**Product**
A wooden table-top robot arm kit. It is worked by hand, with water pushed through hoses from syringes.

**Who needs it and why**
- Science classes and families with children of ten and up.
- They build it, then see how water carries force and motion.

**Volume**
- 5,000 kits a year.

**What it must do**
- Four separate motions, each with its own syringe: swing, lift, reach and grip.
- Pick up a 30 g object, 25 to 40 mm across, from the table at least 150 mm from the base's axis.
- Drop it into a cup 100 mm high whose centre is 260 mm from the axis.
- Swing through at least 70 degrees.
- Swing, lift and reach at 45 degrees a second; close the grip in about half a second.
- Stay where it is left, loaded or empty.
- Stand loose on the table without tipping, loaded and at full reach.

**Hand forces**
- Normal push on a syringe: 20 N.
- Hard push: 27 N. Nothing may break.

**Limits**
- The base and all that is fixed to it stay within a 260 mm circle, hoses and hand syringes aside.
- Under 600 g, dry.

**Must fit**
- Stock syringes to ISO 7886-1, so that a school can replace them.
- Luer slip connections to ISO 80369-7, 6% taper.

**Environment and supply**
- Indoors, on a desk; dyed tap water.
- No battery or mains.

**Assembly**
- Hand tools and wood glue only. The user drills and saws nothing.

**Design reasoning**

**What a thumb gives and what the arm asks**

A 10 mL syringe has a 14.5 mm bore, so 165 mm² of piston. A 20 N push, less about 2 N of seal drag, makes 18/165 = 0.11 N/mm². A 27 N push makes 0.15. Pulling is weaker: the atmosphere sets the limit, and I count on 0.08.

The cup sets the reach. I choose a shoulder 207 mm above the table, a 141 mm boom and a 65 mm forearm. With the boom level and the elbow open, the grip is 295 mm from the base axis and the lower jaw's tip 131 mm above the table. The load is then 291 mm from the shoulder. With estimated masses, the moment there is 30 g × 291 + fingers 45 × 270 + forearm 40 × 170 + boom 55 × 70 = 31,500 g mm, or 310 N mm. This is the main load case.

**Staying on its feet**

The drum is 150 mm across. Eight feet on a 69 mm radius would put the nearest tipping edge 69 × cos 22.5° = 64 mm from the axis. With about 500 g standing and 30 g in the jaws, the centre of mass comes to about 56 mm at full stretch. Those 8 mm are too few. Stopping the level boom from 45 degrees a second in a tenth of a second takes about 57 N mm, and on 5.2 N of weight that is worth 11 mm.

So the drum's floor has four toes in front, which add 4 g. Two carry feet at 94 mm from the axis, and two at 72 mm, just inside the claw's hose. The worst place is the end of the swing, 40 degrees aside. There the nearest edge is 72 mm from the axis and the centre of mass comes 56 × cos 12° = 55 mm towards it, so 17 mm remain. Straight ahead it is 36 mm.

A 100 g ballast plate on the small circle would also give 17 mm, but would break the mass limit once the hand syringes are counted. I keep the front light as well: 4 mm links, small syringes and no metal beyond fasteners and pins.

**Where the shoulder's cylinder goes**

In front of the column, the cylinder would lift by pushing: (0.11 × 165 − 2) × 28 = 450 N mm. Behind the column it lifts by suction: (0.08 × 165 − 2) × 28 = 310 N mm. But about 20 g moved 100 mm forward would shift the centre of mass nearly 4 mm, over a fifth of the tipping margin. It goes behind, and the shoulder needs help.

The help is a spring from the column's foot to a pin 13 mm from the shoulder. It has 1 mm stainless wire, 8.5 mm outside diameter, 48 coils and 3 N of initial tension. Its rate is 70,000 / (8 × 7.5³ × 48) = 0.43 N/mm. With the boom level it pulls 23 N at 10.9 mm, or 250 N mm. Of the 310, 60 remain, which is 2 N on the cylinder. Two seals hold about 4 N. Empty and folded, the spring wins by about 3 N, which the seals also hold. Without it, the cylinder would carry about 11 N and the arm would sink.

**Small cylinders further out**

The elbow and claw use 5 mL syringes, with 117 mm² of piston. A 10 mL one measures 112 mm from barrel front to plunger pin when closed, and the elbow's two pivots come within 85 mm of each other, so its barrel would stick out nearly 30 mm past its own pivot. All four hand syringes are 10 mL, so a 5 mL cylinder moves 1.4 times as far as the thumb.

The elbow needs 113 N mm at full stretch. A push gives (0.11 × 117 − 2) × 26 = 280 N mm at its shortest lever. Let go, it carries about 4 N; the seals hold 3.4 N, and a rubber washer under the head of the elbow's bolt is meant to add at least 1.5 N. A screw head in a notch stops the joint at both ends, before the plunger can leave its barrel.

Side load makes plungers stick, so each cylinder swivels at both ends. Its barrel is tied to a plywood cradle, whose notch holds the flange in push and pull. A moulded clip on the thumb pad carries the other pivot.

**Turning on the drum**

The turntable runs on four PTFE-faced glides at 42 mm radius. The turning mass is centred about 85 mm out, beyond the glides, so an M5 centre bolt holds the rear down. The front glide then carries about 7 N, and at a friction of 0.2 it drags 7 × 0.2 × 42 = 59 N mm. The 5 mL cylinder gives (0.08 × 117 − 2) × 14.7 = 108 N mm at its worst angle.

With its hose elbow this cylinder is 125 mm long when drawn, and the drum's wall is 114 mm across inside. It therefore comes out through a gap in the wall and reaches 115 mm from the axis. It works on an M3 rod that hangs through an arc slot in the drum's top. The slot's ends stop the swing at 40 degrees each way.

**Two fingers from one plunger**

One moving finger would need about 40 degrees of swing for a 46 mm opening. I move both, which also keeps the object near the middle. The claw cylinder turns a pair of levers. A coupler from them swings the lower finger, and a round tooth on one of them turns the upper finger the other way through a fork. A normal push gives about 5 N of grip before joint friction; 30 g needs 0.5 N at a friction of 0.3.

At a hard push, 17.5 N at 33 mm gives the levers 578 N mm. About two thirds goes to the tooth, 10 mm from its pin: 37 N. The tooth is therefore 7 mm across, on a neck that flares into the lever with a 5 mm fillet.

**Flat plywood and five small moulds**

Nearly all the structure is birch plywood cut by laser: 5 mm for the frame, 4 mm for the links, 1.5 mm for the wall, which is rolled hot over a form. Moulding these parts would need a tool for each of dozens of shapes, and 5,000 kits don't justify that. The beam cuts every hole, so the user drills none. Our beam cuts clean holes down to 0.7 of the thickness, so the smallest in 4 mm plate is 2.9 mm. Screws enter plate edges through slits, with nuts in pockets.

Two kinds of plunger clip, two kinds of hose clip and the syringe cap must snap or spring. They are moulded in polypropylene, 12 pieces a kit. Syringes, Luer fittings, hose, nylon spacers, glides and fasteners are bought.

**Hoses that move**

The hose is PVC, 4.8 mm outside and 3.2 mm bore. At 45 degrees a second the shoulder moves 22 mm/s × 165 mm² = 3.6 mL/s. That is 1.2 m/s in a 2 mm nozzle, and under 1 kPa of velocity pressure. The claw and elbow hoses climb the shoulder cylinder and cross the boom in slit sleeves, where they can slide as the joints turn.

**Building and service**

Each circuit is filled and bled on the bench. The arm is stacked on its bolts, lying on its far side, and then closed with the near plates. It goes between the column plates on the turntable. The drum's top, wall and ribs are joined, the turret stands on them, and the crank and base cylinder go in from below. The floor shuts the drum. A 16 mm hole in it lets a socket reach the centre nut to set the play. The filled hoses are pressed into their clips last.

**Check against the brief**

- Four motions, no battery or mains: met; each motion has its own hand syringe, and there is no other supply.
- Pick-up: met by geometry. With the shoulder 40 degrees down and the elbow 5 open from the pose drawn, the grip is 171 mm out and 20 mm up, and a jaw tip touches the table. The jaws open to 46 mm.
- Cup: met. At 260 mm out, a 40 mm object can hang about 60 mm above the rim; at 295 mm it still clears it by 28 mm.
- Swing: met, 80 degrees.
- Speed and closing time: the flow allows them; to be tested by hand.
- 30 g payload: met on calculated torque at shoulder and elbow. The shoulder has 310 N mm from its cylinder and 250 from the spring against 310; the elbow has 280 against 113.
- Staying put: holds on estimated seal drag; to be tested, since drag varies between syringes.
- Tipping: 55 against 72 mm at the end of the swing, on estimated masses; to be tested. It still limits the payload before the hydraulics do. Stopping the boom uses 11 of the 17 mm between them; if the drum rocks, the toes must reach further out, and the claw's hose must move out with them.
- Hard push: to be tested. The claw's tooth is the critical piece. The elbow's stop also bears only about 1 mm inside its notch's outer corner. Before release, the stress in the tooth's neck at 37 N and in that corner at 17.5 × 30 / 10 = 53 N has to be worked out against the plywood's strength.
- 260 mm circle: met, about 230 mm.
- Mass: about 505 g standing, 550 g with the hand syringes and 570 g with the hoses too, by estimate; to be weighed.
- Luer fittings: missed at one of the eight nozzles. The claw cylinder's hose is pushed straight onto its nozzle, and the model has no adapter there yet. It must get one like the shoulder cylinder's before release. The room for it above the elbow and the hose's new bend have to be worked out: with the elbow closed the hose must arch over to meet the adapter, and with the elbow open it must run in between the boom's plates.
- Stock syringes: met for the chosen pattern. ISO 7886-1 doesn't fix the barrel, flange and thumb pad sizes that the cradles and clips fit, so other makes are to be tested.
- Hand tools and glue: met. Screws, nuts, nails, cable ties and glued pegs hold the kit together, and every screw hole comes cut.
- 5,000 a year: suits laser cutting and five small moulds; not costed.

Lifting by suction is my trade-off for balance: air in that line makes the shoulder soft, and it must be bled.

design.py (build123d, millimetres) builds the pieces and their assembly, and ends with product, the parts list, where each made piece names the folder of its shop programs. Its other words: bodies: what moves as one, the first standing still; joins: how the copies of a body hold; joints: a tree, each at 0 in the pose drawn; stops: copies that meet at the end of a range; loops: pins that close a linkage; couples: gears, screws, belts and cables; springs: their two ends; cables: drawn only; order: each copy with the way it comes from, and how far; show: about six seconds of the product at work; along: threaded on before the wire is fixed; carries: the load of its use; yearly: how many are made in a year; spec: the ratings, loads, sizes and flows of such a product; drives: what moves each axis; tools: tool points with their payload. Part 1 of 2:

FILE: design.py
"""A laser-cut birch plywood kit whose four joints are worked by water-filled syringes."""

import math
from collections import defaultdict
from typing import NamedTuple

from build123d import *


def polar(radius, angle):
    return Vector(radius, 0).rotate(Axis.Z, angle)


def heading(way):
    return math.degrees(math.atan2(way.Y, way.X))


# ---- Stock and fits
PLY, THIN, VENEER = 5, 4, 1.5  # birch plywood: frame, links, bent wall
PLAY = 0.2  # of a tab in its slot, and of a pivot along its bolt
GRIP = 0.25  # interference of the thin caps on barrels, more than both scatter
HOLE = {2: 2.9, 2.5: 2.9, 3: 3.3, 4: 4.3, 5: 5.3}  # the beam cuts clean holes down to 0.7 of the thickness
FRAME_HOLE = 3.6  # for M3 in the frame's plywood
NUT = {2.5: (5, 2), 3: (5.5, 2.4), 4: (7, 3.2), 5: (8, 4.7)}  # ISO 4032: across flats, height
LOCK_NUT = {3: 4, 4: 5, 5: 6.2}  # ISO 10511: height
SQUARE_NUT = (4, 1.2)  # DIN 562 M2: across, height
DOME_H, DOME_D, DOME_THREAD = 6, 5.2, 3.6  # DIN 1587 M3
WASHER = {2: (2.2, 5, 0.3), 3: (3.2, 7, 0.5), 4: (4.3, 9, 0.8), 5: (5.3, 10, 1)}  # ISO 7089: bore, outside, thickness
SHIM, THRUST_WASHER = (4.3, 12, 0.5), (4.3, 12, 1)  # nylon, in the elbow and in the shoulder, whose nut only takes up the play
FRICTION_WASHER, SQUEEZE = (4.3, 9, 2), 0.25  # rubber: it keeps about 25 N on the elbow's shims, 50 N mm of friction
PAN_HEAD = {2: (4, 1.6), 2.5: (5, 2.1), 3: (5.6, 2.4), 4: (8, 3.1), 5: (9.5, 3.7)}  # ISO 7045: across, height
LONGEST_PAN = {2: 20, 2.5: 25, 3: 35, 4: 45, 5: 50}  # longer screws are ISO 4762
CAP_HEAD = {3: (5.5, 2.5), 4: (7, 3)}  # ISO 4762: across, key
HEX_HEAD_H = 2.8  # ISO 4017 M4
NAIL_D, NAIL_HEAD = 1.4, (2.6, 0.9)
LEAD_IN = 0.6  # chamfer at the tip of a tab or pin
RING_D = 10  # plywood rings fill the gaps of one ply
SPACER_D = {3: 6, 4: 7}  # a nylon spacer fills each wider gap
PEG_D, PEG_L, PEG_HOLE = 4, 2 * PLY, 4.1  # set in wood glue
PIN_D, PIN_HOLE = 3, 3.1  # ISO 2338, shut in between the outer plates
TUBE_D = 4.8  # PVC, bore 3.2

# ---- Drum
FOOT_D, FOOT_H, FOOT_CIRCLE = 10, 3, 69
DRUM_D, RIB_H = 150, 37
Z_FLOOR = FOOT_H + PLY
Z_CEILING = Z_FLOOR + RIB_H
Z_DECK = Z_CEILING + PLY
RIBS, FIRST_RIB = 8, 5
BAY = 360 / RIBS
RIB_ANGLES = [FIRST_RIB + BAY * k for k in range(RIBS)]
BAY_ANGLES = [a + BAY / 2 for a in RIB_ANGLES]
TOES, TOE_ROOT = [polar(r, s * a) for r, a in ((94, 168), (72, 122)) for s in (-1, 1)], 50  # the front feet stand out against tipping, just clear of the claw's tube
FEET = TOES + [polar(FOOT_CIRCLE, a) for a in BAY_ANGLES[:2] + BAY_ANGLES[-2:]]
WALL_R, RIB_R, RIB_SCREW_R = 58.5, 72, 65
WALL_START, WALL_SWEEP = -5, 330  # open where the base slave comes out
WALL_TAB, WALL_TAB_H, RIM_SLOT_W = 22, 2.5, 5  # the tab's width in degrees
FLOOR_TABS = BAY_ANGLES[0:7:2]
NIB_H = 8  # keys a rib to the wall
GUSSET_RIBS, GUSSET_LEAD, GUSSET_SKEW = RIB_ANGLES[5:7], 5.5, -25
GUSSET_L, GUSSET_H, GUSSET_TOE, GUSSET_TAB = 14, 12, (8, 4), (1, 8)
BRACKET_RIB, BRACKET_GAP = RIB_ANGLES[-1], 4  # the bracket's back lies this far from the rib's middle
BRACKET_TAB, BRACKET_SCREW_R = (61, 69), 78
ANCHOR_LIP, ANCHOR_SCREWS = 4, [(62, 19), (68.5, 10)]  # along and across that rib
HATCH_D = 16  # in the floor, for a socket on the nut that sets the turntable's play

# ---- Turntable and base drive
GLIDE_D, TABLE_GAP = 15, 6.5
GLIDES = [polar(42, a) for a in range(0, 360, 90)]  # the turntable runs on these
TABLE_D = 104
Z_TABLE = Z_DECK + TABLE_GAP
Z_BED = Z_TABLE + PLY
STUDS = [polar(r, s * a) for r, a in ((46, 129), (42, 64)) for s in (-1, 1)]  # dome nuts, just clear of the deck
TABLE_HOLE_D, TABLE_HOLE_X = 7, -31
BASE_SWING = 40
CRANK_R, CRANK_ANGLE = 22, 39
BASE_PIVOT = Vector(85, 10.5)
BASE_POST = 9  # the spacer under that pivot
Z_BASE_SLAVE = Z_FLOOR + PLY + BASE_POST + LOCK_NUT[4] + (PLAY + THIN) / 2

# ---- Half widths across the arm, to the inner face of each pair of plates
MIDDLE = THIN / 2
LINK_IN = MIDDLE + PLAY / 2
COUPLER_IN = LINK_IN + THIN + PLAY / 2
FOREARM_IN = 7.5
PALM_IN = FOREARM_IN + THIN
RAIL_IN = PALM_IN + THIN
ROOT_IN = RAIL_IN + PLAY
BOOM_IN = PALM_IN + SHIM[2]
LEVER_IN = BOOM_IN - THIN
COLUMN_IN = BOOM_IN + THIN + THRUST_WASHER[2]
FOOT_IN = COLUMN_IN - PLY
LUG_IN = COLUMN_IN + PLY

# ---- The arm's plane: x, and height above the table
FOOT = Vector(10, 98)
COLUMN_L, COLUMN_LEAN, COLUMN_R = 110, 7.5, 13
BOOM_L, BOOM_ANGLE = 141, 151.5
FOREARM_L, FOREARM_ANGLE = 65, 226
SHOULDER = FOOT + polar(COLUMN_L, 90 + COLUMN_LEAN)
ELBOW = SHOULDER + polar(BOOM_L, BOOM_ANGLE)
WRIST = ELBOW + polar(FOREARM_L, FOREARM_ANGLE)

# ---- Cheeks, lugs and brackets, from the column's foot bolt
BED = Z_BED - FOOT.Y
HEEL = Vector(18.5, -10)
HEEL_R, FOOT_R, STEP_H = 6.5, 12, 14
CHEEK_FRONT, CHEEK_REAR, CHEEK_TAB = -48, 30, (-26, -8)
LUG_BOLT, LUG_W, LUG_FOOT = Vector(-39.5, -24), 17, 3  # the bolt has a hexagon head inside, where a spanner holds it
REAR_FRONT, REAR_TAB, REAR_SLOT, REAR_NAIL = -3.5, (-2, 8), 8, Vector(3, -28)
REAR_BOLT_Y = LUG_IN + NUT[3][0] / 2  # its nut lies against the cheek
COLUMN_PEG = Vector(25, -23)
SHOULDER_ANCHOR = Vector(43, -30)

# ---- Boom and forearm: along the link, and across it toward its underside
BOOM_R, BOOM_TIP_R = 15, 8.5
BOOM_SCREW = Vector(60, 4.5)
ELBOW_ANCHOR = Vector(33, 3.5)  # the pin of the elbow slave's plunger
TAIL = Vector(-28.5, -9.5)
CLIP_SEAT, CLIP_RISE = Vector(31, -3), 15
CLIP_BAR = (8, 3.6)  # length and thickness of the boom clip's foot
FOREARM_R, FOREARM_TIP_R = 10.5, 8
FOREARM_SLOT, FOREARM_SLOT_SIZE, FOREARM_NAIL = Vector(29, 2), (9, 3.5), Vector(35, 0)
HORN, HORN_R, HORN_ROOT = Vector(18, 27.5), 4.5, (13, 34)  # on the far plate, for the elbow slave
ELBOW_RANGE, ELBOW_STOP_R = (-9, 52), 10  # a screw's head in a notch keeps the plunger from being pushed out

# ---- A spring from the boom's tail to the foot bolt carries the arm and part of its load, so that the ram is left with under 4 N
# either way, which two seals hold and a third of an atmosphere lifts
SPRING_WIRE, SPRING_OD, SPRING_COILS, SPRING_FREE = 1, 8.5, 48, 62  # its free length is inside the hooks
SPRING_TENSION = 3  # N, wound into the closed coils
SPRING_PIN = polar(13, 215)  # in the boom
LUG_EYE, LUG_EYE_R = 8, 4

# ---- Wrist, from the wrist bolt
PALM_TOP, PALM_BOTTOM, PALM_R = 1.5, -7, 7.5
PLATFORM_FRONT, PLATFORM_REAR = -39, -5
PLATFORM_SCREWS, PLATFORM_NAILS = (-34, -13.5), (-31, -8.5)
WINDOW = (-28, -14)
WRIST_PIN = Vector(-27, (PALM_TOP + PALM_BOTTOM) / 2)  # locks the wrist, and the claw lever turns on it
FINGER_PIVOT = Vector(-47, -15)

# ---- Fingers, from their common pivot
LOWER_KNUCKLE, ROOT_R = Vector(20, -28.5), 9.5
PAD_SCREWS = [(11, -50), (-10, -61)]  # these and the upper ones are M2.5, for holes that the beam can cut
UPPER_KNUCKLE = Vector(-43.5, -16.5)
UPPER_SCREWS = [(-16.5, 4.5), (-19.5, -4)]
HUB_SLOT, JAW_SLOT, JAW_NAIL = Vector(-14, -11), Vector(-45, -42), Vector(-48, -47)
LEVER_PIVOT = WRIST_PIN - FINGER_PIVOT
COUPLER_PIN = Vector(29, -1)
CLAW_PIN, LEVER_NAIL = Vector(48.5, -4.5), Vector(45, -9.5)
LEVER_R = 4
KNOB, KNOB_R = LEVER_PIVOT + polar(10, 220), 3.5  # the lever's round tooth, in a fork of the upper finger; it shuts the jaws well before the coupler's dead centre
KNOB_NECK, KNOB_FILLET = 2, 5  # its neck flares from this width at the tooth's centre to the lever's boss
PRONG_TIP, PRONG_ROOT = 2, 6  # widths of the fork's prongs
TOOTH_PITCH, TOOTH_DEPTH = 3, 1.2
CLAW_SHUT, CLAW_OPEN = -8.4, 5.7  # the lower finger's swing: the jaws meet, or stand 46 apart


# ---- Stock syringes, ISO 7886-1. Each lies along x, with the barrel's front at 0 and the nozzle toward -x
class Syringe(NamedTuple):
    name: str
    bore: float
    outside: float
    length: float
    stroke: float
    flange: tuple
    pad: float
    reach: float  # from the thumb pad to the pin of its clip

    @property
    def area(self):
        return math.pi * self.bore**2 / 4

    @property
    def pad_x(self):
        return self.length + NECK + PAD_T

    @property
    def pin_x(self):
        return self.pad_x + self.reach


LARGE = Syringe("10 mL", 14.5, 16, 90, 61, (25, 25), 18, 12)
SMALL = Syringe("5 mL", 12.2, 13.7, 60, 43, (24, 13.7), 13, 7)  # base, elbow and claw
LUER_TIP, LUER_L, LUER_TAPER, LUER_BORE = 4, 7.5, 0.06, 2  # ISO 80369-7 slip cone
LUER_MOUTH, LUER_RIM = 4.3, 7.8  # and its socket
FRONT_T, FLANGE_T, SEAL_L, NECK, PAD_T, STEM_PLAY = 1, 1.5, 5, 9, 1.2, 0.6
BARB_D, BARB_RIDGE, BARB_L = 3.2, 4, 6
ADAPTER_L, LONG_ADAPTER_L = 16, 35
BEND_X, BEND_HUB = -11.5, 6.6
MASTER_FLANGES = [Vector(-243, -150) + polar(51.5 * k, -46) for k in range(4)]
MASTER_HEADING, MASTER_DRAWN = 222, 37


# ---- Each slave is tied to a plywood cradle that swivels, and whose notch holds the flange both ways
class Cradle(NamedTuple):
    syringe: Syringe
    pivot: Vector  # along and beside the barrel
    hole: float
    ties: tuple
    relief: float = 0  # room for a cap and clips on the barrel

    @property
    def back(self):
        return self.syringe.outside / 2 + self.relief + CRADLE_W


CRADLE_W, CRADLE_RIM, CATCH = 5, 2.5, 3.5
TIE_W, TIE_T, TIE_HEAD = 2.5, 0.9, (4.5, 4, 3.5)
CRADLES = {
    "base": Cradle(SMALL, Vector(12.5, 11.5), HOLE[4], (4, 51)),
    "shoulder": Cradle(LARGE, Vector(-13, 11.5), HOLE[3], (18, 77), relief=2),
    "elbow": Cradle(SMALL, Vector(-4.5, 8.5), HOLE[3], (6, 48)),
    "claw": Cradle(SMALL, Vector(7, 13), SPACER_D[4] + 0.3, (17, 51)),
}

# ---- Moulded polypropylene fittings
SKIN, DRAFT, LAND = 1.25, 1, 2  # a cap grips its barrel on the land, which has no draft
EYE_T, EYE_R = THIN - 2 * PLAY, 3.5
HOOK, HOOK_TIP, BAR_W, BAR_LUG = 0.7, 2.8, 3.6, (1.6, 1)  # plunger clips
CAP_L, HOOD_L = 12, 8
SLEEVE_BORE, SLEEVE_L, BAND_L = 10, 18, 12  # two tubes lie side by side in a sleeve
SLEEVE_SLIT = 3.2  # a filled tube is pressed in through it
SLEEVE_OFFSET = LARGE.outside / 2 + 1.8 + SLEEVE_BORE / 2
BARREL_CLIPS, CLIP_TURN = (30.5, 62), -12
CLIP_PINCH, CLIP_MOUTH = 0.4, 12.5  # a barrel clip is moulded so much under size, and open so wide


# ---- Outlines
def outline(*corners):
    """A polygon; a corner with a third number is rounded to that radius."""
    face = Face(Wire.make_polygon([Vector(*c[:2]) for c in corners]))
    for x, y, radius in (c for c in corners if len(c) == 3):
        face = face.fillet_2d(radius, [face.vertices().sort_by_distance((x, y, 0))[0]])
    return face if face.normal_at().Z > 0 else -face


def around(*bosses):
    """The outline that runs counter-clockwise round bosses (centre, radius); a negative radius is a hollow."""
    sides = []
    for (a, ra), (b, rb) in zip(bosses, bosses[1:] + bosses[:1]):
        a, b = Vector(a), Vector(b)
        out = polar(1, heading(b - a) - math.degrees(math.acos((ra - rb) / (b - a).length)))
        sides.append((a + out * ra, b + out * rb))
    edges = []
    for (a, b), (c, _) in zip(sides, sides[1:] + sides[:1]):
        edges.append(Edge.make_line(a, b))
        if (c - b).length > 1e-6:
            edges.append(Edge.make_tangent_arc(b, b - a, c))
    return Face(Wire(edges))


def box(x, y, play=0):
    """A rectangle over the spans x and y, with play added to both sizes."""
    (x0, x1), (y0, y1), d = sorted(x), sorted(y), play / 2
    return outline((x0 - d, y0 - d), (x1 + d, y0 - d), (x1 + d, y1 + d), (x0 - d, y1 + d))


def tab(x, root, length):
    """A tenon over the span x that points down from root, with a lead-in at its tip."""
    (x0, x1), tip = x, root - length
    return outline((x0, root), (x0, tip + LEAD_IN), (x0 + LEAD_IN, tip), (x1 - LEAD_IN, tip), (x1, tip + LEAD_IN), (x1, root))


def about(middle, size):
    return middle - size / 2, middle + size / 2


def sector(inner, outer, start, sweep):
    arcs = [Edge.make_circle(r, start_angle=0, end_angle=sweep) for r in (inner, outer)]
    ends = [Edge.make_line(polar(inner, a), polar(outer, a)) for a in (0, sweep)]
    face = Face(Wire(arcs + ends)).rotate(Axis.Z, start)
    return face if face.normal_at().Z > 0 else -face


def teeth(start, end):
    """The corners of a row of saw teeth, whose gullets lie to the left of the run."""
    run = Vector(end) - Vector(start)
    count = round(run.length / TOOTH_PITCH)
    points = [Vector(start) + run * (k / 2 / count) + polar(TOOTH_DEPTH * (k % 2), heading(run) + 90) for k in range(2 * count + 1)]
    return [(p.X, p.Y) for p in points]


def holes(diameter, *centres):
    with Locations(*centres):
        Circle(diameter / 2, mode=Mode.SUBTRACT)


def t_slot(size, mouth, way, depth, lip, across_corners=False):
    """A slit for a screw that enters the edge at mouth, and a pocket for its nut behind a lip."""
    flats, height = SQUARE_NUT if size == 2 else NUT[size]
    pocket = flats / math.cos(math.radians(30)) if across_corners else flats
    with Locations(Location(Vector(mouth), way)):
        add(box((-1, depth), about(0, size + 0.3)), mode=Mode.SUBTRACT)
        add(box((lip, lip + height + PLAY), about(0, pocket + PLAY)), mode=Mode.SUBTRACT)


def turned(*profile):
    """Revolves corners (x, radius) about the x axis."""
    revolve(outline(*profile), Axis.X)


# ---- Drum
RIB_LIP, RIB_SLIT = 6, 12
GUSSET_PLACES = [Rot(0, 0, a - GUSSET_LEAD) * Pos(WALL_R + 1, 0) * Rot(0, 0, GUSSET_SKEW) for a in GUSSET_RIBS]
BRACKET_PLACE = Rot(0, 0, BRACKET_RIB)


def make_drum_bottom():
    with BuildPart() as part:
        with BuildSketch():
            Circle(DRUM_D / 2)
            for toe in TOES:
                add(around(((0, 0), TOE_ROOT), (toe, FOOT_D / 2 + 1)))
            holes(FRAME_HOLE, *[polar(RIB_SCREW_R, a) for a in RIB_ANGLES])
            holes(HATCH_D, (0, 0))
            for a in FLOOR_TABS:
                add(sector(WALL_R - RIM_SLOT_W, WALL_R + PLAY / 2, a - WALL_TAB / 4 - PLAY, WALL_TAB / 2 + 2 * PLAY), mode=Mode.SUBTRACT)
            with Locations(*GUSSET_PLACES):
                add(box(GUSSET_TAB, about(0, THIN), PLAY), mode=Mode.SUBTRACT)
            with Locations(BRACKET_PLACE):
                add(box(BRACKET_TAB, (-BRACKET_GAP, -BRACKET_GAP - THIN), PLAY), mode=Mode.SUBTRACT)
                holes(FRAME_HOLE, *ANCHOR_SCREWS)
        extrude(amount=PLY)
    return part.part


def make_drum_top():
    with BuildPart() as part:
        with BuildSketch():
            Circle(DRUM_D / 2)
            holes(HOLE[5], (0, 0))
            holes(FRAME_HOLE, *[polar(RIB_SCREW_R, a) for a in RIB_ANGLES])
            inner = WALL_R - 2 * VENEER
            for a in BAY_ANGLES:
                add(sector(inner, inner + RIM_SLOT_W, a - WALL_TAB / 2 - PLAY, WALL_TAB + 2 * PLAY), mode=Mode.SUBTRACT)
            # The ends of the arc stop the swing
            SlotArc(Edge.make_circle(CRANK_R, start_angle=CRANK_ANGLE - BASE_SWING, end_angle=CRANK_ANGLE + BASE_SWING), FRAME_HOLE, mode=Mode.SUBTRACT)
        extrude(amount=PLY)
    return part.part


def make_rib():
    with BuildPart() as part:
        with BuildSketch():
            add(box((WALL_R, RIB_R), (0, RIB_H)))
            add(box((WALL_R - VENEER, WALL_R), about(RIB_H / 2, NIB_H)))
            t_slot(3, (RIB_SCREW_R, 0), 90, RIB_SLIT, RIB_LIP)
            t_slot(3, (RIB_SCREW_R, RIB_H), -90, RIB_SLIT, RIB_LIP)
        extrude(amount=PLY)
    return part.part


def wall_patches():
    """The wall's tabs and cut-outs, each as (middle angle, degrees wide, bottom, top)."""
    degrees = lambda width: math.degrees(width / (WALL_R - VENEER))
    tabs = [(a, WALL_TAB, RIB_H, RIB_H + WALL_TAB_H) for a in BAY_ANGLES[:-1]]
    tabs += [(a, WALL_TAB / 2, -THIN, 0) for a in FLOOR_TABS]
    cuts = [(a, degrees(PLY + 2 * PLAY), *about(RIB_H / 2, NIB_H + 2 * PLAY)) for a in RIB_ANGLES]
    cuts += [(a - GUSSET_LEAD + degrees(0.8), degrees(THIN + 2), 0, GUSSET_TOE[1] + PLAY) for a in GUSSET_RIBS]
    return tabs, cuts


def make_drum_wall():
    tabs, cuts = wall_patches()
    with BuildPart() as part:
        extrude(sector(WALL_R - VENEER, WALL_R, WALL_START, WALL_SWEEP), RIB_H)
        for patches, mode in ((tabs, Mode.ADD), (cuts, Mode.SUBTRACT)):
            for middle, wide, bottom, top in patches:
                extrude(Pos(0, 0, bottom) * sector(WALL_R - VENEER, WALL_R, middle - wide / 2, wide), top - bottom, mode=mode)
        for middle, wide, bottom, top in tabs:  # lead-ins
            with Locations(*[Rot(0, 0, a) * Pos(WALL_R, 0, top or bottom) * Rot(45, 0, 0) for a in about(middle, wide)]):
                Box(4 * VENEER, LEAD_IN * math.sqrt(2), LEAD_IN * math.sqrt(2), mode=Mode.SUBTRACT)
    return part.part


def make_gusset():
    toe_l, toe_h = GUSSET_TOE  # the toe lies under the wall, which keeps the gusset down
    with BuildPart() as part:
        with BuildSketch():
            add(outline((-toe_l, 0), (GUSSET_L, 0), (GUSSET_L, 3, 1.5), (3, GUSSET_H, 2), (0, GUSSET_H), (0, toe_h), (-toe_l, toe_h)))
            add(tab(GUSSET_TAB, 0, THIN))
        extrude(amount=THIN)
    return part.part


def make_drum_bracket():
    with BuildPart() as part:
        with BuildSketch():
            add(outline((WALL_R + 0.5, 0), (DRUM_D / 2 + 0.5, 0), (DRUM_D / 2 + 0.5, -2), (86, -2, 2), (86, 10, 4), (72, 16, 8), (WALL_R + 0.5, 8)))
            add(tab(BRACKET_TAB, 0, THIN))
            holes(HOLE[2], (BRACKET_SCREW_R, PLY / 2))
        extrude(amount=THIN)
    return part.part


def make_anchor():
    """Lies on the drum's floor and carries the pivot of the base slave"""
    with BuildPart() as part:
        with BuildSketch():
            add(outline((WALL_R + 0.5, 4), (RIB_R + 0.5, 4), (RIB_R + 0.5, -BRACKET_GAP), (86, -BRACKET_GAP), (91, 5, 5), (91, 16, 6), (WALL_R - 3, 26, 4)))
            holes(HOLE[4], BASE_PIVOT)
            holes(FRAME_HOLE, *ANCHOR_SCREWS)
            t_slot(2, (BRACKET_SCREW_R, -BRACKET_GAP), 90, 9, ANCHOR_LIP)
        extrude(amount=PLY)
    return part.part


def make_crank():
    """Under the drum's top: it steadies the turntable's pin, on which the base slave works"""
    with BuildPart() as part:
        with BuildSketch():
            add(around(((0, 0), 9), ((CRANK_R, 0), 5)))
            holes(HOLE[5], (0, 0))
            holes(HOLE[3], (CRANK_R, 0))
        extrude(amount=THIN)
    return part.part


# ---- Turret
def make_turntable():
    shifted = lambda span: [FOOT.X + x for x in span]
    with BuildPart() as part:
        with BuildSketch():
            Circle(TABLE_D / 2)
            holes(HOLE[5], (0, 0))
            holes(FRAME_HOLE, polar(CRANK_R, CRANK_ANGLE), *STUDS)
            holes(TABLE_HOLE_D, (TABLE_HOLE_X, 0))
            for s in (-1, 1):
                add(box(shifted(CHEEK_TAB), (s * COLUMN_IN, s * LUG_IN), PLAY), mode=Mode.SUBTRACT)
                for span in (about(LUG_BOLT.X, LUG_W), REAR_TAB):
                    add(box(shifted(span), (s * LUG_IN, s * (LUG_IN + PLY)), PLAY), mode=Mode.SUBTRACT)
                holes(FRAME_HOLE, (FOOT.X + HEEL.X, s * REAR_BOLT_Y))
        extrude(amount=PLY)
    return part.part


def column_point(across, along):
    p = Vector(across, along).rotate(Axis.Z, COLUMN_LEAN)
    return p.X, p.Y


STEP_X = -COLUMN_R / math.cos(math.radians(COLUMN_LEAN)) - STEP_H * math.tan(math.radians(COLUMN_LEAN))


def make_cheek():
    ledge = HEEL.Y - HEEL_R  # the column stands on this ledge and on the cheek's tip
    with BuildPart() as part:
        with BuildSketch():
            add(outline((CHEEK_FRONT, BED), (CHEEK_REAR, BED), (CHEEK_REAR, ledge, 2), (0, ledge), (-FOOT_R - PLAY, ledge + 2, 14),
                        (-FOOT_R - PLAY, STEP_H), (STEP_X - 1, STEP_H), (CHEEK_FRONT, -16, 8)))
            add(tab(CHEEK_TAB, BED, THIN))
            holes(HOLE[4], LUG_BOLT)
            holes(PEG_HOLE, COLUMN_PEG)
        extrude(amount=PLY)
    return part.part


def make_front_lug():
    """Comes up through the turntable; its foot holds the cheek's front down."""
    with BuildPart() as part:
        with BuildSketch():
            with Locations(LUG_BOLT):
                Circle(LUG_W / 2)
            add(box(about(LUG_BOLT.X, LUG_W), (BED - PLY, LUG_BOLT.Y)))
            add(box(about(LUG_BOLT.X, LUG_W + 2 * LUG_FOOT), (BED - PLY - THIN, BED - PLY)))
            holes(HOLE[4], LUG_BOLT)
        extrude(amount=PLY)
    return part.part


def make_rear_bracket():
    with BuildPart() as part:
        with BuildSketch():
            add(outline((REAR_FRONT, BED), (CHEEK_REAR + 0.5, BED), (27, -1, 7), (12, 0, 7), (REAR_FRONT, -18, 5)))
            add(tab(REAR_TAB, BED, PLY))
            with Locations(HEEL - (0, REAR_SLOT / 2)):
                SlotCenterToCenter(REAR_SLOT, HOLE[4], rotation=90, mode=Mode.SUBTRACT)
            t_slot(3, (HEEL.X, BED), 90, 11.5, RIB_LIP, across_corners=True)
        extrude(amount=PLY)
    return part.part


def make_column_plate(slotted=False):
    top = column_point(0, COLUMN_L)
    with BuildPart() as part:
        with BuildSketch():
            add(around(((0, 0), FOOT_R), ((9.5, -13), -2), (HEEL, HEEL_R), (column_point(211.5, 80), -200), (top, COLUMN_R),
                       ((STEP_X, STEP_H), 0), ((-FOOT_R, STEP_H), 0)))
            holes(HOLE[4], (0, 0), HEEL, top)
            if slotted:
                add(around((column_point(4, 81), 3.5), (column_point(8.5, 25), 3.5)), mode=Mode.SUBTRACT)
        extrude(amount=PLY)
    return part.part


def make_slotted_column_plate():
    return make_column_plate(slotted=True)


def make_foot_plate():
    """Splices column to cheek on the inside, and reaches back to the pivot of the shoulder slave"""
    with BuildPart() as part:
        with BuildSketch():
            Circle(15.5)
            add(around(((3, -3), 10), (COLUMN_PEG, 6), (SHOULDER_ANCHOR, 5), (HEEL, 6.5)))
            holes(HOLE[4], (0, 0), HEEL)
            holes(FRAME_HOLE, SHOULDER_ANCHOR)
            holes(PEG_HOLE, COLUMN_PEG)
        extrude(amount=PLY)
    return part.part


# ---- Boom and forearm
def make_boom_plate(stop=False):
    with BuildPart() as part:
        with BuildSketch():
            add(around(((0, 0), BOOM_R), ((34, -69), -60), ((BOOM_L, 0.5), BOOM_TIP_R), ((52, 1.5), 15)))
            holes(HOLE[4], (0, 0), (BOOM_L, 0))
            holes(HOLE[3], BOOM_SCREW)
            if stop:
                holes(HOLE[3], (BOOM_L - ELBOW_STOP_R, 0))
        extrude(amount=THIN)
    return part.part


def make_far_boom_plate():
    return make_boom_plate(stop=True)


def make_boom_lever():
    """Lines a boom plate, keyed on its screw's nut: the shoulder slave pulls its tail, the elbow slave bears on its pin"""
    with BuildPart() as part:
        with BuildSketch():
            add(around((TAIL, 5.5), (CLIP_SEAT, 5.5), (BOOM_SCREW, 6), ((0, 0), 8)))
            holes(SPACER_D[4] + PLAY / 2, (0, 0))
            holes(HOLE[3], TAIL)
            holes(PIN_HOLE, ELBOW_ANCHOR, SPRING_PIN)
            with Locations(BOOM_SCREW):
                RegularPolygon((NUT[3][0] + PLAY) / 2, 6, major_radius=False, mode=Mode.SUBTRACT)
            add(box(about(CLIP_SEAT.X, CLIP_BAR[0]), about(CLIP_SEAT.Y, CLIP_BAR[1]), PLAY), mode=Mode.SUBTRACT)
        extrude(amount=THIN)
    return part.part


WRIST_IN_FOREARM = Location(Vector(FOREARM_L, 0), -FOREARM_ANGLE)


def make_forearm_plate(far=False):
    with BuildPart() as part:
        with BuildSketch():
            add(around(((0, 0), FOREARM_R), ((FOREARM_L, 0), FOREARM_TIP_R)))
            with Locations(WRIST_IN_FOREARM):  # the nose under the platform takes the wrist pin and shuts the platform's nuts in
                add(outline((0, PALM_TOP), (PLATFORM_FRONT + 3, PALM_TOP), (PLATFORM_FRONT + 3, PALM_BOTTOM, 4), (0, PALM_BOTTOM)))
                holes(PIN_HOLE, WRIST_PIN)
            holes(HOLE[4], (0, 0), (FOREARM_L, 0))
            if not far:
                with Locations(FOREARM_SLOT):
                    SlotOverall(*FOREARM_SLOT_SIZE, mode=Mode.SUBTRACT)
            else:
                add(around(((HORN_ROOT[0], 0), 0), ((HORN_ROOT[1], 0), 0), (HORN, HORN_R)))
                holes(HOLE[3], HORN)
                head, (low, high) = CAP_HEAD[3][0] / 2, ELBOW_RANGE
                spare = math.degrees(math.asin((head + 0.05) / ELBOW_STOP_R))
                start = BOOM_ANGLE + 180 - FOREARM_ANGLE + low - spare
                add(sector(ELBOW_STOP_R - head - 2 * PLAY, 2 * FOREARM_R, start, high - low + 2 * spare), mode=Mode.SUBTRACT)
        extrude(amount=THIN)
    return part.part


def make_far_forearm_plate():
    return make_forearm_plate(far=True)


# ---- Wrist
PLATFORM_LIP, PLATFORM_SLIT = 2, 4.4


def wrist_side(front):
    """A strip under the platform with a boss round the wrist bolt."""
    back = PLATFORM_REAR + PLAY
    return outline(*front, (PALM_R, PALM_BOTTOM, 6.5), (PALM_R, -PALM_BOTTOM, 6.5), (back, -PALM_BOTTOM), (back, PALM_TOP))


def make_palm_plate():
    with BuildPart() as part:
        with BuildSketch():
            add(wrist_side([(PLATFORM_FRONT + 1, PALM_TOP), (PLATFORM_FRONT + 1, PALM_BOTTOM)]))
            add(around((FINGER_PIVOT, 8.5), ((PLATFORM_FRONT + 13, PALM_BOTTOM), 0), ((PLATFORM_FRONT + 1, PALM_TOP), 0)))
            holes(HOLE[4], (0, 0), FINGER_PIVOT)
            holes(PIN_HOLE, WRIST_PIN)
            for x in PLATFORM_SCREWS:
                t_slot(2, (x, PALM_TOP), -90, PLATFORM_SLIT, PLATFORM_LIP)
        extrude(amount=THIN)
    return part.part


def make_wrist_rail():
    with BuildPart() as part:
        with BuildSketch():
            add(wrist_side([(PLATFORM_FRONT + 1, PALM_TOP, 1.5), (PLATFORM_FRONT + 1, PALM_BOTTOM, 1.5)]))
            holes(HOLE[4], (0, 0))
        extrude(amount=THIN)
    return part.part


def make_platform():
    with BuildPart() as part:
        with BuildSketch():
            add(box((PLATFORM_FRONT, PLATFORM_REAR), about(0, 2 * (RAIL_IN + THIN))))
            add(box((-10.5, PLATFORM_REAR), about(0, 2 * PALM_IN - PLAY), PLAY), mode=Mode.SUBTRACT)  # the forearm passes here
            with Locations((sum(WINDOW) / 2, 0)):
                RectangleRounded(WINDOW[1] - WINDOW[0], 18, 1, mode=Mode.SUBTRACT)
            holes(HOLE[2], *[(x, s * (PALM_IN + MIDDLE)) for x in PLATFORM_SCREWS for s in (-1, 1)])
        extrude(amount=THIN)
    return part.part


# ---- Fingers
def make_lower_root():
    length = LOWER_KNUCKLE.length
    with BuildPart() as part:
        with BuildSketch():
            add(outline((-ROOT_R, -ROOT_R, 9), (length + 8, -ROOT_R, 6.5), (length + 8, ROOT_R, 6.5), (-ROOT_R, ROOT_R, 9)))
            holes(HOLE[4], (0, 0), (length, 0))
        extrude(amount=THIN)
    return part.part


LOWER_TEETH = ((9.5, -40.5), (-10, -56))


def make_lower_jaw():
    with BuildPart() as part:
        with BuildSketch():
            add(around(((0, 0), 5.5), (LOWER_KNUCKLE, 7.5)))
            add(outline((18, -31), (12.5, -40.5), *teeth(*LOWER_TEETH), (-14.5, -56.5, 2), (-14, -63.5), (-19.5, -70, 0.6), (-8, -70.5, 3),
                        (16, -58.5, 5), (31.5, -35, 5), (25, -24)))
            holes(HOLE[4], (0, 0), LOWER_KNUCKLE)
            holes(HOLE[2.5], *PAD_SCREWS)
        extrude(amount=THIN)
    return part.part


def make_jaw_pad():
    with BuildPart() as part:
        with BuildSketch():
            add(outline((17.5, -40, 2), *teeth(*LOWER_TEETH), (-14.5, -56.5, 2), (-14, -65.5, 2.5), (-7, -64.5), (15, -53, 3)))
            holes(HOLE[2.5], *PAD_SCREWS)
        extrude(amount=THIN)
    return part.part


def make_upper_jaw():
    with BuildPart() as part:
        with BuildSketch():
            add(around((UPPER_KNUCKLE, 6), (UPPER_SCREWS[1], 4), (UPPER_SCREWS[0], 4)))
            add(outline((-49.4, -16), (-52.5, -47.5, 2), (-46.5, -59.5, 0.6), (-43.5, -52.5), (-45, -50.5), (-39, -49, 0.6),
                        *teeth((-41.5, -44), (-34.5, -21.5)), (-33, -14)))
            holes(HOLE[3], UPPER_KNUCKLE)
            holes(HOLE[2.5], *UPPER_SCREWS)
            with Locations(JAW_SLOT):
                SlotOverall(5, 3, rotation=85, mode=Mode.SUBTRACT)
        extrude(amount=THIN)
    return part.part


def make_upper_root():
    with BuildPart() as part:
        with BuildSketch():
            add(around((UPPER_KNUCKLE, 6), ((-26, -32), -17), (UPPER_SCREWS[1], 4.5), (UPPER_SCREWS[0], 4)))
            holes(HOLE[3], UPPER_KNUCKLE)
            holes(HOLE[2.5], *UPPER_SCREWS)
        extrude(amount=THIN)
    return part.part


def make_upper_hub():
    root, tip, slot = KNOB.length - KNOB_R - 0.5, KNOB.length + 2, KNOB_R + PLAY / 2
    with BuildPart() as part:
        with BuildSketch():
            add(around((UPPER_KNUCKLE, 7), ((-29, -28), -10), ((-2, -5), 9), ((1, 4), 7), ((-13, 5), 6), ((-28, 9), -8)))
            with Locations(Rot(0, 0, heading(KNOB))):  # the fork
                add(outline((0, -slot - PRONG_ROOT), (root, -slot - PRONG_ROOT, 6), (tip, -slot - PRONG_TIP, 1.5),
                            (tip, slot + PRONG_TIP, 1.5), (root, slot + PRONG_ROOT, 6), (0, slot + PRONG_ROOT)))
                add(outline((root, -slot, KNOB_R), (tip + 1, -slot), (tip + 1, slot), (root, slot, KNOB_R)), mode=Mode.SUBTRACT)
            with Locations(HUB_SLOT):
                SlotOverall(8, 3, rotation=10, mode=Mode.SUBTRACT)
            holes(HOLE[4], (0, 0))
            holes(HOLE[3], UPPER_KNUCKLE)
            holes(HOLE[2.5], *UPPER_SCREWS)
        extrude(amount=THIN)
    return part.part


def make_claw_lever():
    """The claw slave turns it on the wrist pin; its knob works the upper finger, and the coupler the lower one."""
    x, y = CLAW_PIN.X, CLAW_PIN.Y
    with BuildPart() as part:
        with BuildSketch() as sketch:
            add(around((LEVER_PIVOT, LEVER_R), (LEVER_PIVOT + (0, -10), -4), (COUPLER_PIN, 4.5), (CLAW_PIN, 4)))
            add(outline((x - 8, y), (x - 7, LEVER_NAIL.Y, 1), (x + 4, LEVER_NAIL.Y, 1), (x + 4, y)))
            add(around((LEVER_PIVOT, LEVER_R), (KNOB, KNOB_NECK / 2)))
            fillet(sketch.vertices().sort_by_distance(LEVER_PIVOT - (0, LEVER_R))[0], KNOB_FILLET)
            with Locations(KNOB):
                Circle(KNOB_R)
            holes(HOLE[3], LEVER_PIVOT, COUPLER_PIN, CLAW_PIN)
        extrude(amount=THIN)
    return part.part


def make_coupler():
    """From the lower knuckle to the claw lever."""
    top = COUPLER_PIN - LOWER_KNUCKLE
    with BuildPart() as part:
        with BuildSketch():
            add(around(((0, 0), 6), (top, 5.5)))
            holes(HOLE[4], (0, 0))
            holes(HOLE[3], top, top * 0.65)
        extrude(amount=THIN)
    return part.part


# ---- Cradles, each in the frame of its syringe
def make_cradle(cradle):
    edge, end, tip = cradle.syringe.outside / 2, cradle.syringe.length, cradle.syringe.flange[0] / 2
    lead = end - FLANGE_T - CATCH
    with BuildPart() as part:
        with BuildSketch():
            add(box((min(cradle.pivot.X, cradle.ties[0]), end), (edge + cradle.relief, cradle.back)))
            for x in cradle.ties:
                add(box(about(x, 2 * TIE_W), (edge, cradle.back)))
            add(outline((lead, edge), (end + CATCH, edge), (end + CATCH, tip + CATCH, 2), (lead, tip + CATCH, 2)))
            add(box((end - FLANGE_T, end), (0, tip), PLAY), mode=Mode.SUBTRACT)
            with Locations(cradle.pivot):
                Circle(cradle.hole / 2 + CRADLE_RIM)
            holes(cradle.hole, cradle.pivot)
        extrude(amount=THIN)
    return part.part


def make_base_cradle():
    return make_cradle(CRADLES["base"])


def make_shoulder_cradle():
    return make_cradle(CRADLES["shoulder"])


def make_elbow_cradle():
    return make_cradle(CRADLES["elbow"])


def make_claw_cradle():
    return make_cradle(CRADLES["claw"])


# ---- Balance spring, rings and pegs
SPRING_TOP = SHOULDER + SPRING_PIN.rotate(Axis.Z, BOOM_ANGLE)
SPRING_WAY = (SPRING_TOP - FOOT).normalized()
SPRING_ENDS = (FOOT + SPRING_WAY * (LUG_EYE + LUG_EYE_R + PLAY), SPRING_TOP - SPRING_WAY * (PIN_D / 2 + PLAY))
SPRING_L = (SPRING_ENDS[1] - SPRING_ENDS[0]).length


def make_spring_lug():
    """Between the foot bolt's spacers, with an eye for the spring's hook"""
    with BuildPart() as part:
        with BuildSketch():
            add(around(((0, 0), RING_D / 2), ((LUG_EYE, 0), LUG_EYE_R)))
            holes(HOLE[4], (0, 0))
            holes(HOLE[3], (LUG_EYE, 0))
        extrude(amount=THIN)
    return part.part


def make_balance_spring():
    with BuildPart() as part:
        with BuildSketch():
            Circle(SPRING_OD / 2)
            holes(SPRING_OD - 2 * SPRING_WIRE, (0, 0))
        extrude(amount=SPRING_L)
    return part.part


def make_ring(size, thickness):
    with BuildPart() as part:
        with BuildSketch():
            Circle(RING_D / 2)
            holes(HOLE[size], (0, 0))
        extrude(amount=thickness)
    return part.part


def make_peg():
    with BuildPart() as part:
        Cylinder(PEG_D / 2, PEG_L, align=(Align.CENTER, Align.CENTER, Align.MIN))
    return part.part


# ---- Moulded fittings, each in the frame of its syringe with its pin along z
LUER_ROOT = LUER_TIP + LUER_TAPER * LUER_L
LEAN = math.tan(math.radians(DRAFT))


def make_plunger_clip(syringe=SMALL, finger=SKIN, bar=1.8, hub=EYE_T):
    """Two fingers snap behind the thumb pad, and a bar between them pushes and centres it"""
    pad, pin = syringe.pad / 2, (syringe.reach, 0)
    rim, back, root = pad + PLAY / 2, -PAD_T - PLAY / 2, syringe.reach - 2.6
    outer = rim + finger
    slope = (outer - 1.1 * EYE_R) / (syringe.reach - finger / 2)
    with BuildPart() as part:
        with BuildSketch():
            add(around((pin, EYE_R), ((finger / 2, outer), 0), ((-HOOK_TIP, outer), 0), ((-HOOK_TIP, -outer), 0), ((finger / 2, -outer), 0)))
            window = [(0, 0), (0, BAR_W / 2), (root, BAR_W / 2, 0.5), (root, rim - slope * (root - finger / 4), 0.5), (finger / 4, rim, 0.4), (back, rim),
                      (back, pad - HOOK), (back - 0.3, pad - HOOK), (-HOOK_TIP, pad + 0.3), (-HOOK_TIP, 0)]
            for s in (-1, 1):
                add(outline(*[(x, s * y, *radius) for x, y, *radius in window]), mode=Mode.SUBTRACT)
        extrude(amount=EYE_T / 2, both=True)
        extrude(box((-BAR_LUG[0], bar), about(0, BAR_W)), rim + BAR_LUG[1], both=True, taper=DRAFT)
        extrude(box((-BAR_LUG[0] - 1, 0), about(0, BAR_W + 1)), rim, both=True, mode=Mode.SUBTRACT)
        with Locations(pin):  # the hub and its bore
            for radius, draft, mode in ((EYE_R - 0.3, -LEAN, Mode.ADD), (HOLE[3] / 2, LEAN * 0.6, Mode.SUBTRACT)):
                end = radius + draft * hub / 2
                add(Solid.revolve(Plane.XZ * outline((0, -hub / 2), (end, -hub / 2), (radius, 0), (end, hub / 2), (0, hub / 2)), 360, Axis.Z), mode=mode)
    return part.part


def make_large_plunger_clip():
    """Its hub spans the boom's tail."""
    return make_plunger_clip(LARGE, finger=1.7, bar=2.8, hub=2 * (LEVER_IN - PLAY))


def make_master_cap():
    """A finger grip on the front of a 10 mL barrel, with a hood round the Luer adapter that keeps it on."""
    hole, barrel, grip = LUER_ROOT / 2 + PLAY, LARGE.outside / 2, (LARGE.outside - GRIP) / 2
    mouth = grip + LEAN * (CAP_L - LAND)
    with BuildPart() as part:
        turned((-SKIN, hole), (-SKIN, barrel, 0.4), (-HOOD_L, barrel + LEAN * HOOD_L), (-HOOD_L, barrel + SKIN - LEAN * HOOD_L, 0.6),
               (CAP_L, barrel + SKIN + LEAN * CAP_L), (CAP_L, mouth + 0.2), (CAP_L - LEAD_IN, mouth), (LAND, grip), (0, grip, 0.4), (0, hole))
    return part.part


def sleeve(at, turn):
    """A tube sleeve along x with a raised band, drafted from its middle; its slit looks along y, turned about x."""
    bore, outer = SLEEVE_BORE / 2, SLEEVE_BORE / 2 + SKIN
    half = [(BAND_L / 2, outer + 0.5), (BAND_L / 2, outer), (SLEEVE_L / 2, outer - 0.1), (SLEEVE_L / 2, bore + LEAN * SLEEVE_L / 2)]
    profile = [(0, outer + 0.5 + LEAN * BAND_L / 2), *half, (0, bore), *[(-x, r) for x, r in reversed(half)]]
    place = Pos(at) * Rot(turn, 0, 0)
    add(place * Solid.revolve(outline(*profile), 360, Axis.X))
    extrude(place * (Plane.YZ * box((1, SLEEVE_BORE), about(0, SLEEVE_SLIT))), SLEEVE_L / 2 + 1, both=True, taper=-DRAFT, mode=Mode.SUBTRACT)


def make_barrel_clip():
    """A springy C that is clipped on the shoulder slave from the side."""
    end, inner = BAND_L / 2 - 0.5, (LARGE.outside - CLIP_PINCH) / 2
    half = [(end, inner + SKIN), (end, inner + LEAN * end)]
    with BuildPart() as part:
        turned((0, inner + SKIN + LEAN * end), *half, (0, inner), *[(-x, r) for x, r in reversed(half)])
        with BuildSketch(Plane.YZ):
            add(outline((-CLIP_MOUTH / 2, 0), (-CLIP_MOUTH / 2, -5.5), (-10, -12), (10, -12), (CLIP_MOUTH / 2, -5.5), (CLIP_MOUTH / 2, 0)))
        extrude(amount=end + 1, both=True, taper=-DRAFT, mode=Mode.SUBTRACT)
        sleeve((0, 0, SLEEVE_OFFSET), 180)
    return part.part


def make_boom_clip():
    length, thickness = CLIP_BAR
    with BuildPart() as part:
        sleeve((0, 0, 0), -90)
        with BuildSketch(Plane.YZ):  # the foot lies in the slots of both levers
            add(box((SLEEVE_BORE / 2 + SKIN / 2, CLIP_RISE), about(0, EYE_T)))
            add(box(about(CLIP_RISE, thickness), about(0, 2 * (BOOM_IN - PLAY))))
            holes(thickness / 2, (CLIP_RISE - 0.4, 0))  # cores out the junction
        extrude(amount=length / 2, both=True, taper=DRAFT)
    return part.part


# ---- Bought parts
def make_barrel(syringe):
    bore, outer, bottom = syringe.bore / 2, syringe.outside / 2, syringe.length - FLANGE_T
    with BuildPart() as part:
        turned((-LUER_L, LUER_BORE / 2), (-LUER_L, LUER_TIP / 2), (0, LUER_ROOT / 2), (0, outer, 0.8), (syringe.length, outer),
               (syringe.length, bore), (FRONT_T, bore), (FRONT_T, LUER_BORE / 2))
        with BuildSketch(Plane.YZ.offset(bottom)):
            long, wide = syringe.flange
            if long > wide:
                SlotOverall(long, wide + 0.2)
            else:
                Circle(long / 2)
            Circle(bore, mode=Mode.SUBTRACT)
        extrude(amount=syringe.length - bottom)
        for k in range(1, int(syringe.stroke * syringe.area / 500) + 1):  # half millilitres
            x, sweep = FRONT_T + k * 500 / syringe.area, 50 if k % 2 else 90
            add(Solid.revolve(box(about(x, 0.4), (outer - 0.15, outer + 1)), sweep, Axis.X).rotate(Axis.X, 45), mode=Mode.SUBTRACT)
    return part.part


def make_plunger(syringe):
    start, stem = FRONT_T + SEAL_L, syringe.bore - STEM_PLAY
    with BuildPart() as part:
        with BuildSketch(Plane.YZ.offset(start)):
            Rectangle(stem, 1.2, rotation=45)
            Rectangle(1.2, stem, rotation=45)
        extrude(amount=syringe.length + NECK - start)
        turned((start, 0), (start, stem / 2 + 0.1), (start + 1, stem / 2 + 0.1), (start + 1, 0))
        turned((syringe.pad_x - PAD_T, 0), (syringe.pad_x - PAD_T, syringe.pad / 2), (syringe.pad_x, syringe.pad / 2, 0.3), (syringe.pad_x, 0))
    return part.part


def make_piston(syringe):
    lip, start = syringe.bore / 2, FRONT_T
    end = start + SEAL_L
    with BuildPart() as part:
        turned((start, 0), (start, lip), (start + 1.2, lip), (start + 2, lip - 0.5), (end - 2, lip - 0.5), (end - 1.2, lip), (end, lip), (end, 0))
    return part.part


def luer_socket():
    """The ISO 80369-7 socket where it seats on a nozzle, as corners (x, radius) from its floor to its mouth."""
    mouth = (LUER_MOUTH - LUER_ROOT) / LUER_TAPER
    return [(mouth - LUER_L, LUER_BORE / 2), (mouth - LUER_L, (LUER_MOUTH - LUER_TAPER * LUER_L) / 2), (mouth, LUER_MOUTH / 2)]


def barb(root):
    """The spigot for the tube, from its root toward -x, as corners (x, radius)."""
    ridge, tip = root - BARB_L / 2, root - BARB_L
    return [(root, BARB_D / 2), (ridge, BARB_D / 2), (ridge, BARB_RIDGE / 2), (tip, BARB_D / 2 - 0.2), (tip, LUER_BORE / 2)]


def make_adapter(length):
    socket, step, hub = luer_socket(), -0.6 * length, 5.5
    with BuildPart() as part:
        turned(*socket, (socket[-1][0], hub), (step, hub, 0.8), (step - 1, 0.8 * hub), (-length, 0.73 * hub, 0.5), *barb(-length))
    return part.part


def make_luer_elbow():
    socket, nose, bore = luer_socket(), BEND_X - 2.5, LUER_BORE / 2 - 0.1
    mouth, branch = socket[-1][0], Pos(BEND_X, 0) * Rot(0, 0, -90)
    with BuildPart() as part:
        turned((BEND_X - 0.5, 0), (BEND_X - 0.5, LUER_BORE / 2), *socket, (mouth, LUER_RIM / 2), (mouth - 1, LUER_RIM / 2), (mouth - 1, BEND_HUB / 2),
               (nose, BEND_HUB / 2, 1.5), (nose, 0))
        add(branch * Solid.revolve(outline((1 - BEND_HUB / 2, LUER_BORE / 2), (1 - BEND_HUB / 2, BARB_D / 2), *barb(-BEND_HUB / 2)[1:]), 360, Axis.X))
        add(branch * Solid.revolve(box((-BEND_HUB, 0), (0, bore)), 360, Axis.X), mode=Mode.SUBTRACT)
    return part.part


def shank(size, length):
    """A screw's shank with its chamfered tip, as corners (radius, z)."""
    return [(0, -length), (size * 0.38, -length), (size / 2, size * 0.12 - length), (size / 2, 0)]


def make_screw(size, length):
    across, high = PAN_HEAD[size]
    with BuildPart() as part:
        revolve(Plane.XZ * outline(*shank(size, length), (across / 2, 0), (across / 2, high, high * 0.6), (0, high)), Axis.Z)
        with BuildSketch(Plane.XY.offset(high)):
            Rectangle(size, size / 4)
            Rectangle(size / 4, size)
        extrude(amount=-high * 0.6, mode=Mode.SUBTRACT)
    return part.part


def make_cap_screw(size, length):
    across, key = CAP_HEAD[size]
    with BuildPart() as part:
        revolve(Plane.XZ * outline(*shank(size, length), (across / 2, 0), (across / 2, size, 0.4), (0, size)), Axis.Z)
        with BuildSketch(Plane.XY.offset(size)):
            RegularPolygon(key / 2, 6, major_radius=False)
        extrude(amount=-size / 2, mode=Mode.SUBTRACT)
    return part.part

def make_hex_bolt(size, length):
    with BuildPart() as part:
        revolve(Plane.XZ * outline(*shank(size, length), (0, 0)), Axis.Z)
        with BuildSketch():
            RegularPolygon(NUT[size][0] / 2, 6, major_radius=False)
        extrude(amount=HEX_HEAD_H)
    return part.part


def make_threaded_rod(size, length):
    with BuildPart() as part:
        revolve(Plane.XZ * outline(*shank(size, length), (0, 0)), Axis.Z)
    return part.part


def make_nail(length):
    across, high = NAIL_HEAD
    with BuildPart() as part:
        revolve(Plane.XZ * outline((0, -length), (NAIL_D / 2, NAIL_D - length), (NAIL_D / 2, 0), (across / 2, 0), (across / 2, high, 0.7), (0, high)), Axis.Z)
    return part.part


def make_pin(length):
    with BuildPart() as part:
        Cylinder(PIN_D / 2, length, align=(Align.CENTER, Align.CENTER, Align.MIN))
        chamfer(part.edges().filter_by(GeomType.CIRCLE), LEAD_IN / 2)
    return part.part


def make_nut(size, locking=False):
    flats, high = NUT[size]
    with BuildPart() as part:
        with BuildSketch():
            RegularPolygon(flats / 2, 6, major_radius=False)
        extrude(amount=high)
        if locking:
            revolve(Plane.XZ * outline((0, high), (flats * 0.47, high), (flats * 0.47, LOCK_NUT[size], 0.6), (0, LOCK_NUT[size])), Axis.Z)
        Cylinder(size / 2, 20, mode=Mode.SUBTRACT)
    return part.part


def make_washer(bore, outside, thickness):
    with BuildPart() as part:
        with BuildSketch():
            Circle(outside / 2)
            holes(bore, (0, 0))
        extrude(amount=thickness)
    return part.part


def make_spacer(size, length):
    return make_washer(size + PLAY, SPACER_D[size], length)


def make_cable_tie(cradle):
    """Drawn tight round barrel and cradle, with its tail cut off."""
    barrel = cradle.syringe.outside / 2
    loop = lambda t: around(((0, 0), barrel + t), ((cradle.back, -MIDDLE), t), ((cradle.back, MIDDLE), t))
    corner = Vector(cradle.back, MIDDLE)
    flank = heading(-corner) - math.degrees(math.asin(barrel / corner.length))
    with BuildPart() as part:
        with BuildSketch(Plane.YZ):
            add(loop(TIE_T))
            add(loop(0), mode=Mode.SUBTRACT)
        extrude(amount=TIE_W / 2, both=True)
        with BuildSketch(Plane.YZ):
            with Locations(Location(corner, flank)):
                add(box((0, TIE_HEAD[1]), (-TIE_HEAD[2], -TIE_T / 2)))
        extrude(amount=TIE_HEAD[0] / 2, both=True)
    return part.part


def make_glide():
    with BuildPart() as part:
        Cylinder(GLIDE_D / 2, TABLE_GAP, align=(Align.CENTER, Align.CENTER, Align.MIN))
        fillet(part.edges().sort_by(Axis.Z)[0], 1.5)
    return part.part


def make_square_nut():
    across, high = SQUARE_NUT
    with BuildPart() as part:
        with BuildSketch():
            Rectangle(across, across)
            holes(2, (0, 0))
        extrude(amount=high)
    return part.part


def make_dome_nut():
    flats, high = NUT[3]
    with BuildPart() as part:
        with BuildSketch():
            RegularPolygon(flats / 2, 6, major_radius=False)
        extrude(amount=high)
        revolve(Plane.XZ * outline((0, high), (DOME_D / 2, high), (DOME_D / 2, DOME_H, 2.4), (0, DOME_H)), Axis.Z)
        Cylinder(3 / 2, 2 * DOME_THREAD, mode=Mode.SUBTRACT)
    return part.part


def make_foot():
    with BuildPart() as part:
        Cone(FOOT_D / 2 - 0.8, FOOT_D / 2, FOOT_H, align=(Align.CENTER, Align.CENTER, Align.MAX))
    return part.part


# ---- Where each copy lies, on which body, and how it goes in
PLACES, BODIES, JOINS = defaultdict(list), defaultdict(list, drum=[]), []
NEAR, FAR, UP, DOWN = (0, -1, 0), (0, 1, 0), (0, 0, 1), (0, 0, -1)
FLIP = Rot(180, 0, 0)


def copy(piece, body, place):
    PLACES[piece].append(place)
    BODIES[body].append(last(piece))
    return last(piece)


def last(piece):
    return f"{piece}-{len(PLACES[piece])}"


def put(copies, way=UP, travel=70):
    return [{"put": [copies] if isinstance(copies, str) else list(copies), "from": [round(v, 5) for v in way], "travel": travel}]


def group(name, steps, way=UP, travel=100):
    return [{"group": name, "steps": steps}, *put("@" + name, way, travel)]


def along(place, x=0, y=0, z=0):
    """A direction of a place's own frame, in the product's."""
    return (place * Pos(x, y, z)).position - place.position


def side(point, y=0, angle=0):
    """In the arm's plane at depth y; a plate's thickness runs toward the viewer."""
    return Pos(point.X, y, point.Y) * Rot(90, 0, 0) * Rot(0, 0, angle)


def pair(piece, body, point, inner, thickness, angle=0, far=None):
    """The near and the far plate of a pair; far names the far one if it differs."""
    return [copy(name, body, side(point, y, angle)) for name, y in ((piece, -inner), (far or piece, inner + thickness))]


def stack(body, point, y, *layers):
    """Pieces that go over a bolt one by one, from depth y toward the viewer; each is (name, thickness)."""
    steps = []
    for name, thickness in layers:
        steps += put(copy(name, body, side(point, y)), NEAR)
        y -= thickness
    return steps


def ring(size, thickness):
    return f"Ring M{size} x {thickness}", thickness


def spacer(size, length):
    return f"Spacer M{size} x {length:g}", length


def screw(size, length, body, head, kind=None, washer=False):
    """The steps that put a screw in, whose head or washer bears at head."""
    out, steps = along(head, z=1), []
    if washer:
        steps += put(copy(f"Washer M{size}", body, head), out, 12)
        head = head * Pos(0, 0, WASHER[size][2])
    kind = kind or ("Cap screw" if length > LONGEST_PAN[size] else "Screw")
    return steps + put(copy(f"{kind} M{size} x {length}", body, head), out, length + 5)


def nut(size, body, seat, kind="Lock nut", washer=False, travel=12):
    """The steps that run a nut down on seat."""
    out, steps = along(seat, z=1), []
    if washer:
        steps += put(copy(f"Washer M{size}", body, seat), out, travel)
        seat = seat * Pos(0, 0, WASHER[size][2])
    return steps + put(copy(f"{kind} M{size}", body, seat), out, travel)


def bolt(size, length, body, head, grip, kind="Lock nut"):
    return screw(size, length, body, head) + nut(size, body, head * Pos(0, 0, -grip) * FLIP, kind, travel=max(12, length - grip + 2))


def far_screw(size, length, body, point, y):
    """A cross bolt goes in first, from the far side, and its layers are stacked on it."""
    return screw(size, length, body, side(point, y) * FLIP, washer=True)


def near_nut(size, body, point, y):
    return nut(size, body, side(point, -y), washer=True)


def nail(length, body, head):
    return put(copy(f"Nail {length}", body, head), along(head, z=1), length + 3)


def pin(length, body, point):
    return put(copy(f"Pin {length}", body, side(point, length / 2)), NEAR)


def pressed_on(piece, body, frame, barrel, travel=30):
    """A fitting that is pushed on from the nozzle's end."""
    JOINS.append([name := copy(piece, body, frame), barrel, "press"])
    return put(name, along(frame, x=-1), travel)


class Slave(NamedTuple):
    syringe: Syringe
    frame: Location
    drawn: float
    barrel: str
    plunger: str


SLAVES, LUER_ELBOWS = {}, {}


def slave(name, plane, eye, ram_pin, hand=1):
    """A syringe on its cradle, from the swivel at eye to ram_pin; the cradle lies to its left, or with hand -1 to its right."""
    cradle, span, body = CRADLES[name], ram_pin - eye, f"{name} barrel"
    syringe, pivot = cradle.syringe, cradle.pivot
    skew = math.degrees(math.asin(pivot.Y / span.length))
    frame = plane * Location(eye, heading(span) + hand * skew) * (Rot() if hand > 0 else FLIP) * Pos(-pivot)
    drawn = math.sqrt(span.length**2 - pivot.Y**2) + pivot.X - syringe.pin_x
    ram, large = frame * Pos(drawn, 0, 0), syringe is LARGE
    barrel = copy(f"Barrel {syringe.name}", body, frame)
    plunger, piston = (copy(f"{part} {syringe.name}", f"{name} plunger", ram) for part in ("Plunger", "Piston"))
    clip = copy("Large plunger clip" if large else "Plunger clip", f"{name} plunger", ram * Pos(syringe.pad_x, 0, 0))
    JOINS.append([clip, plunger, "snap"])
    SLAVES[name] = Slave(syringe, frame, drawn, barrel, plunger)
    steps = put([barrel, plunger, piston]) + put(clip, along(frame, x=1), 10)
    strip = copy(f"{name.title()} cradle", body, frame * Pos(0, 0, -MIDDLE))
    ties = [copy("Long cable tie" if large else "Cable tie", body, frame * Pos(x, 0, 0) * Rot(0, 90 * (1 + hand), 0)) for x in cradle.ties]
    JOINS.extend([tie, other, "tie"] for tie in ties for other in (barrel, strip))
    return steps, put(strip, along(frame, y=1), 20) + [{"put": [tie], "in_place": "tied"} for tie in ties]


ARM_PLANE = side(Vector())
FINGERS = WRIST + FINGER_PIVOT
KNUCKLE, LEVER_AXIS, CLAW_EYE = FINGERS + LOWER_KNUCKLE, FINGERS + LEVER_PIVOT, FINGERS + CLAW_PIN
ELBOW_EYE, SHOULDER_EYE = ELBOW + HORN.rotate(Axis.Z, FOREARM_ANGLE), FOOT + SHOULDER_ANCHOR
ELBOW_PIN, TAIL_PIN, BOOM_KEY = (SHOULDER + p.rotate(Axis.Z, BOOM_ANGLE) for p in (ELBOW_ANCHOR, TAIL, BOOM_SCREW))
BASE_EYE, BASE_PIN = BASE_PIVOT.rotate(Axis.Z, BRACKET_RIB), polar(CRANK_R, CRANK_ANGLE)

# The arm is built lying on its far side. First the far plates, with every bolt and pin standing in them
booms = pair("Boom plate", "boom", SHOULDER, BOOM_IN, THIN, BOOM_ANGLE, far="Far boom plate")
boom_levers = pair("Boom lever", "boom", SHOULDER, LEVER_IN, THIN, BOOM_ANGLE)
forearms = pair("Forearm plate", "forearm", ELBOW, FOREARM_IN, THIN, FOREARM_ANGLE, far="Far forearm plate")
palms, rails = pair("Palm plate", "forearm", WRIST, PALM_IN, THIN), pair("Wrist rail", "forearm", WRIST, RAIL_IN, THIN)
palm_top = WRIST.Y + PALM_TOP
platform_screws = [Pos(WRIST.X + x, s * (PALM_IN + MIDDLE), palm_top) for s in (-1, 1) for x in PLATFORM_SCREWS]
square_nuts = [copy("Square nut M2", "forearm", place * Pos(0, 0, -PLATFORM_LIP) * FLIP) for place in platform_screws]
stop_seat = side(ELBOW - polar(ELBOW_STOP_R, BOOM_ANGLE), BOOM_IN)
arm = put(booms[1]) + screw(3, 10, "boom", stop_seat, "Cap screw", washer=True) + nut(3, "boom", stop_seat * Pos(0, 0, -THIN) * FLIP)
elbow_stop = last("Cap screw M3 x 10")
arm += bolt(3, 8, "boom", side(BOOM_KEY, BOOM_IN + THIN, BOOM_ANGLE) * FLIP, THIN, "Nut") + put(boom_levers[1], NEAR)
arm += stack("boom", SHOULDER, BOOM_IN, spacer(4, 2 * BOOM_IN)) + pin(22, "boom", SPRING_TOP) + pin(22, "boom", ELBOW_PIN)
arm += put(copy("Friction washer", "boom", side(ELBOW, BOOM_IN + THIN - SQUEEZE) * FLIP), FAR, 12)
arm += far_screw(4, 45, "boom", ELBOW, BOOM_IN + THIN + FRICTION_WASHER[2] - SQUEEZE) + stack("boom", ELBOW, BOOM_IN, ("Shim", SHIM[2]))
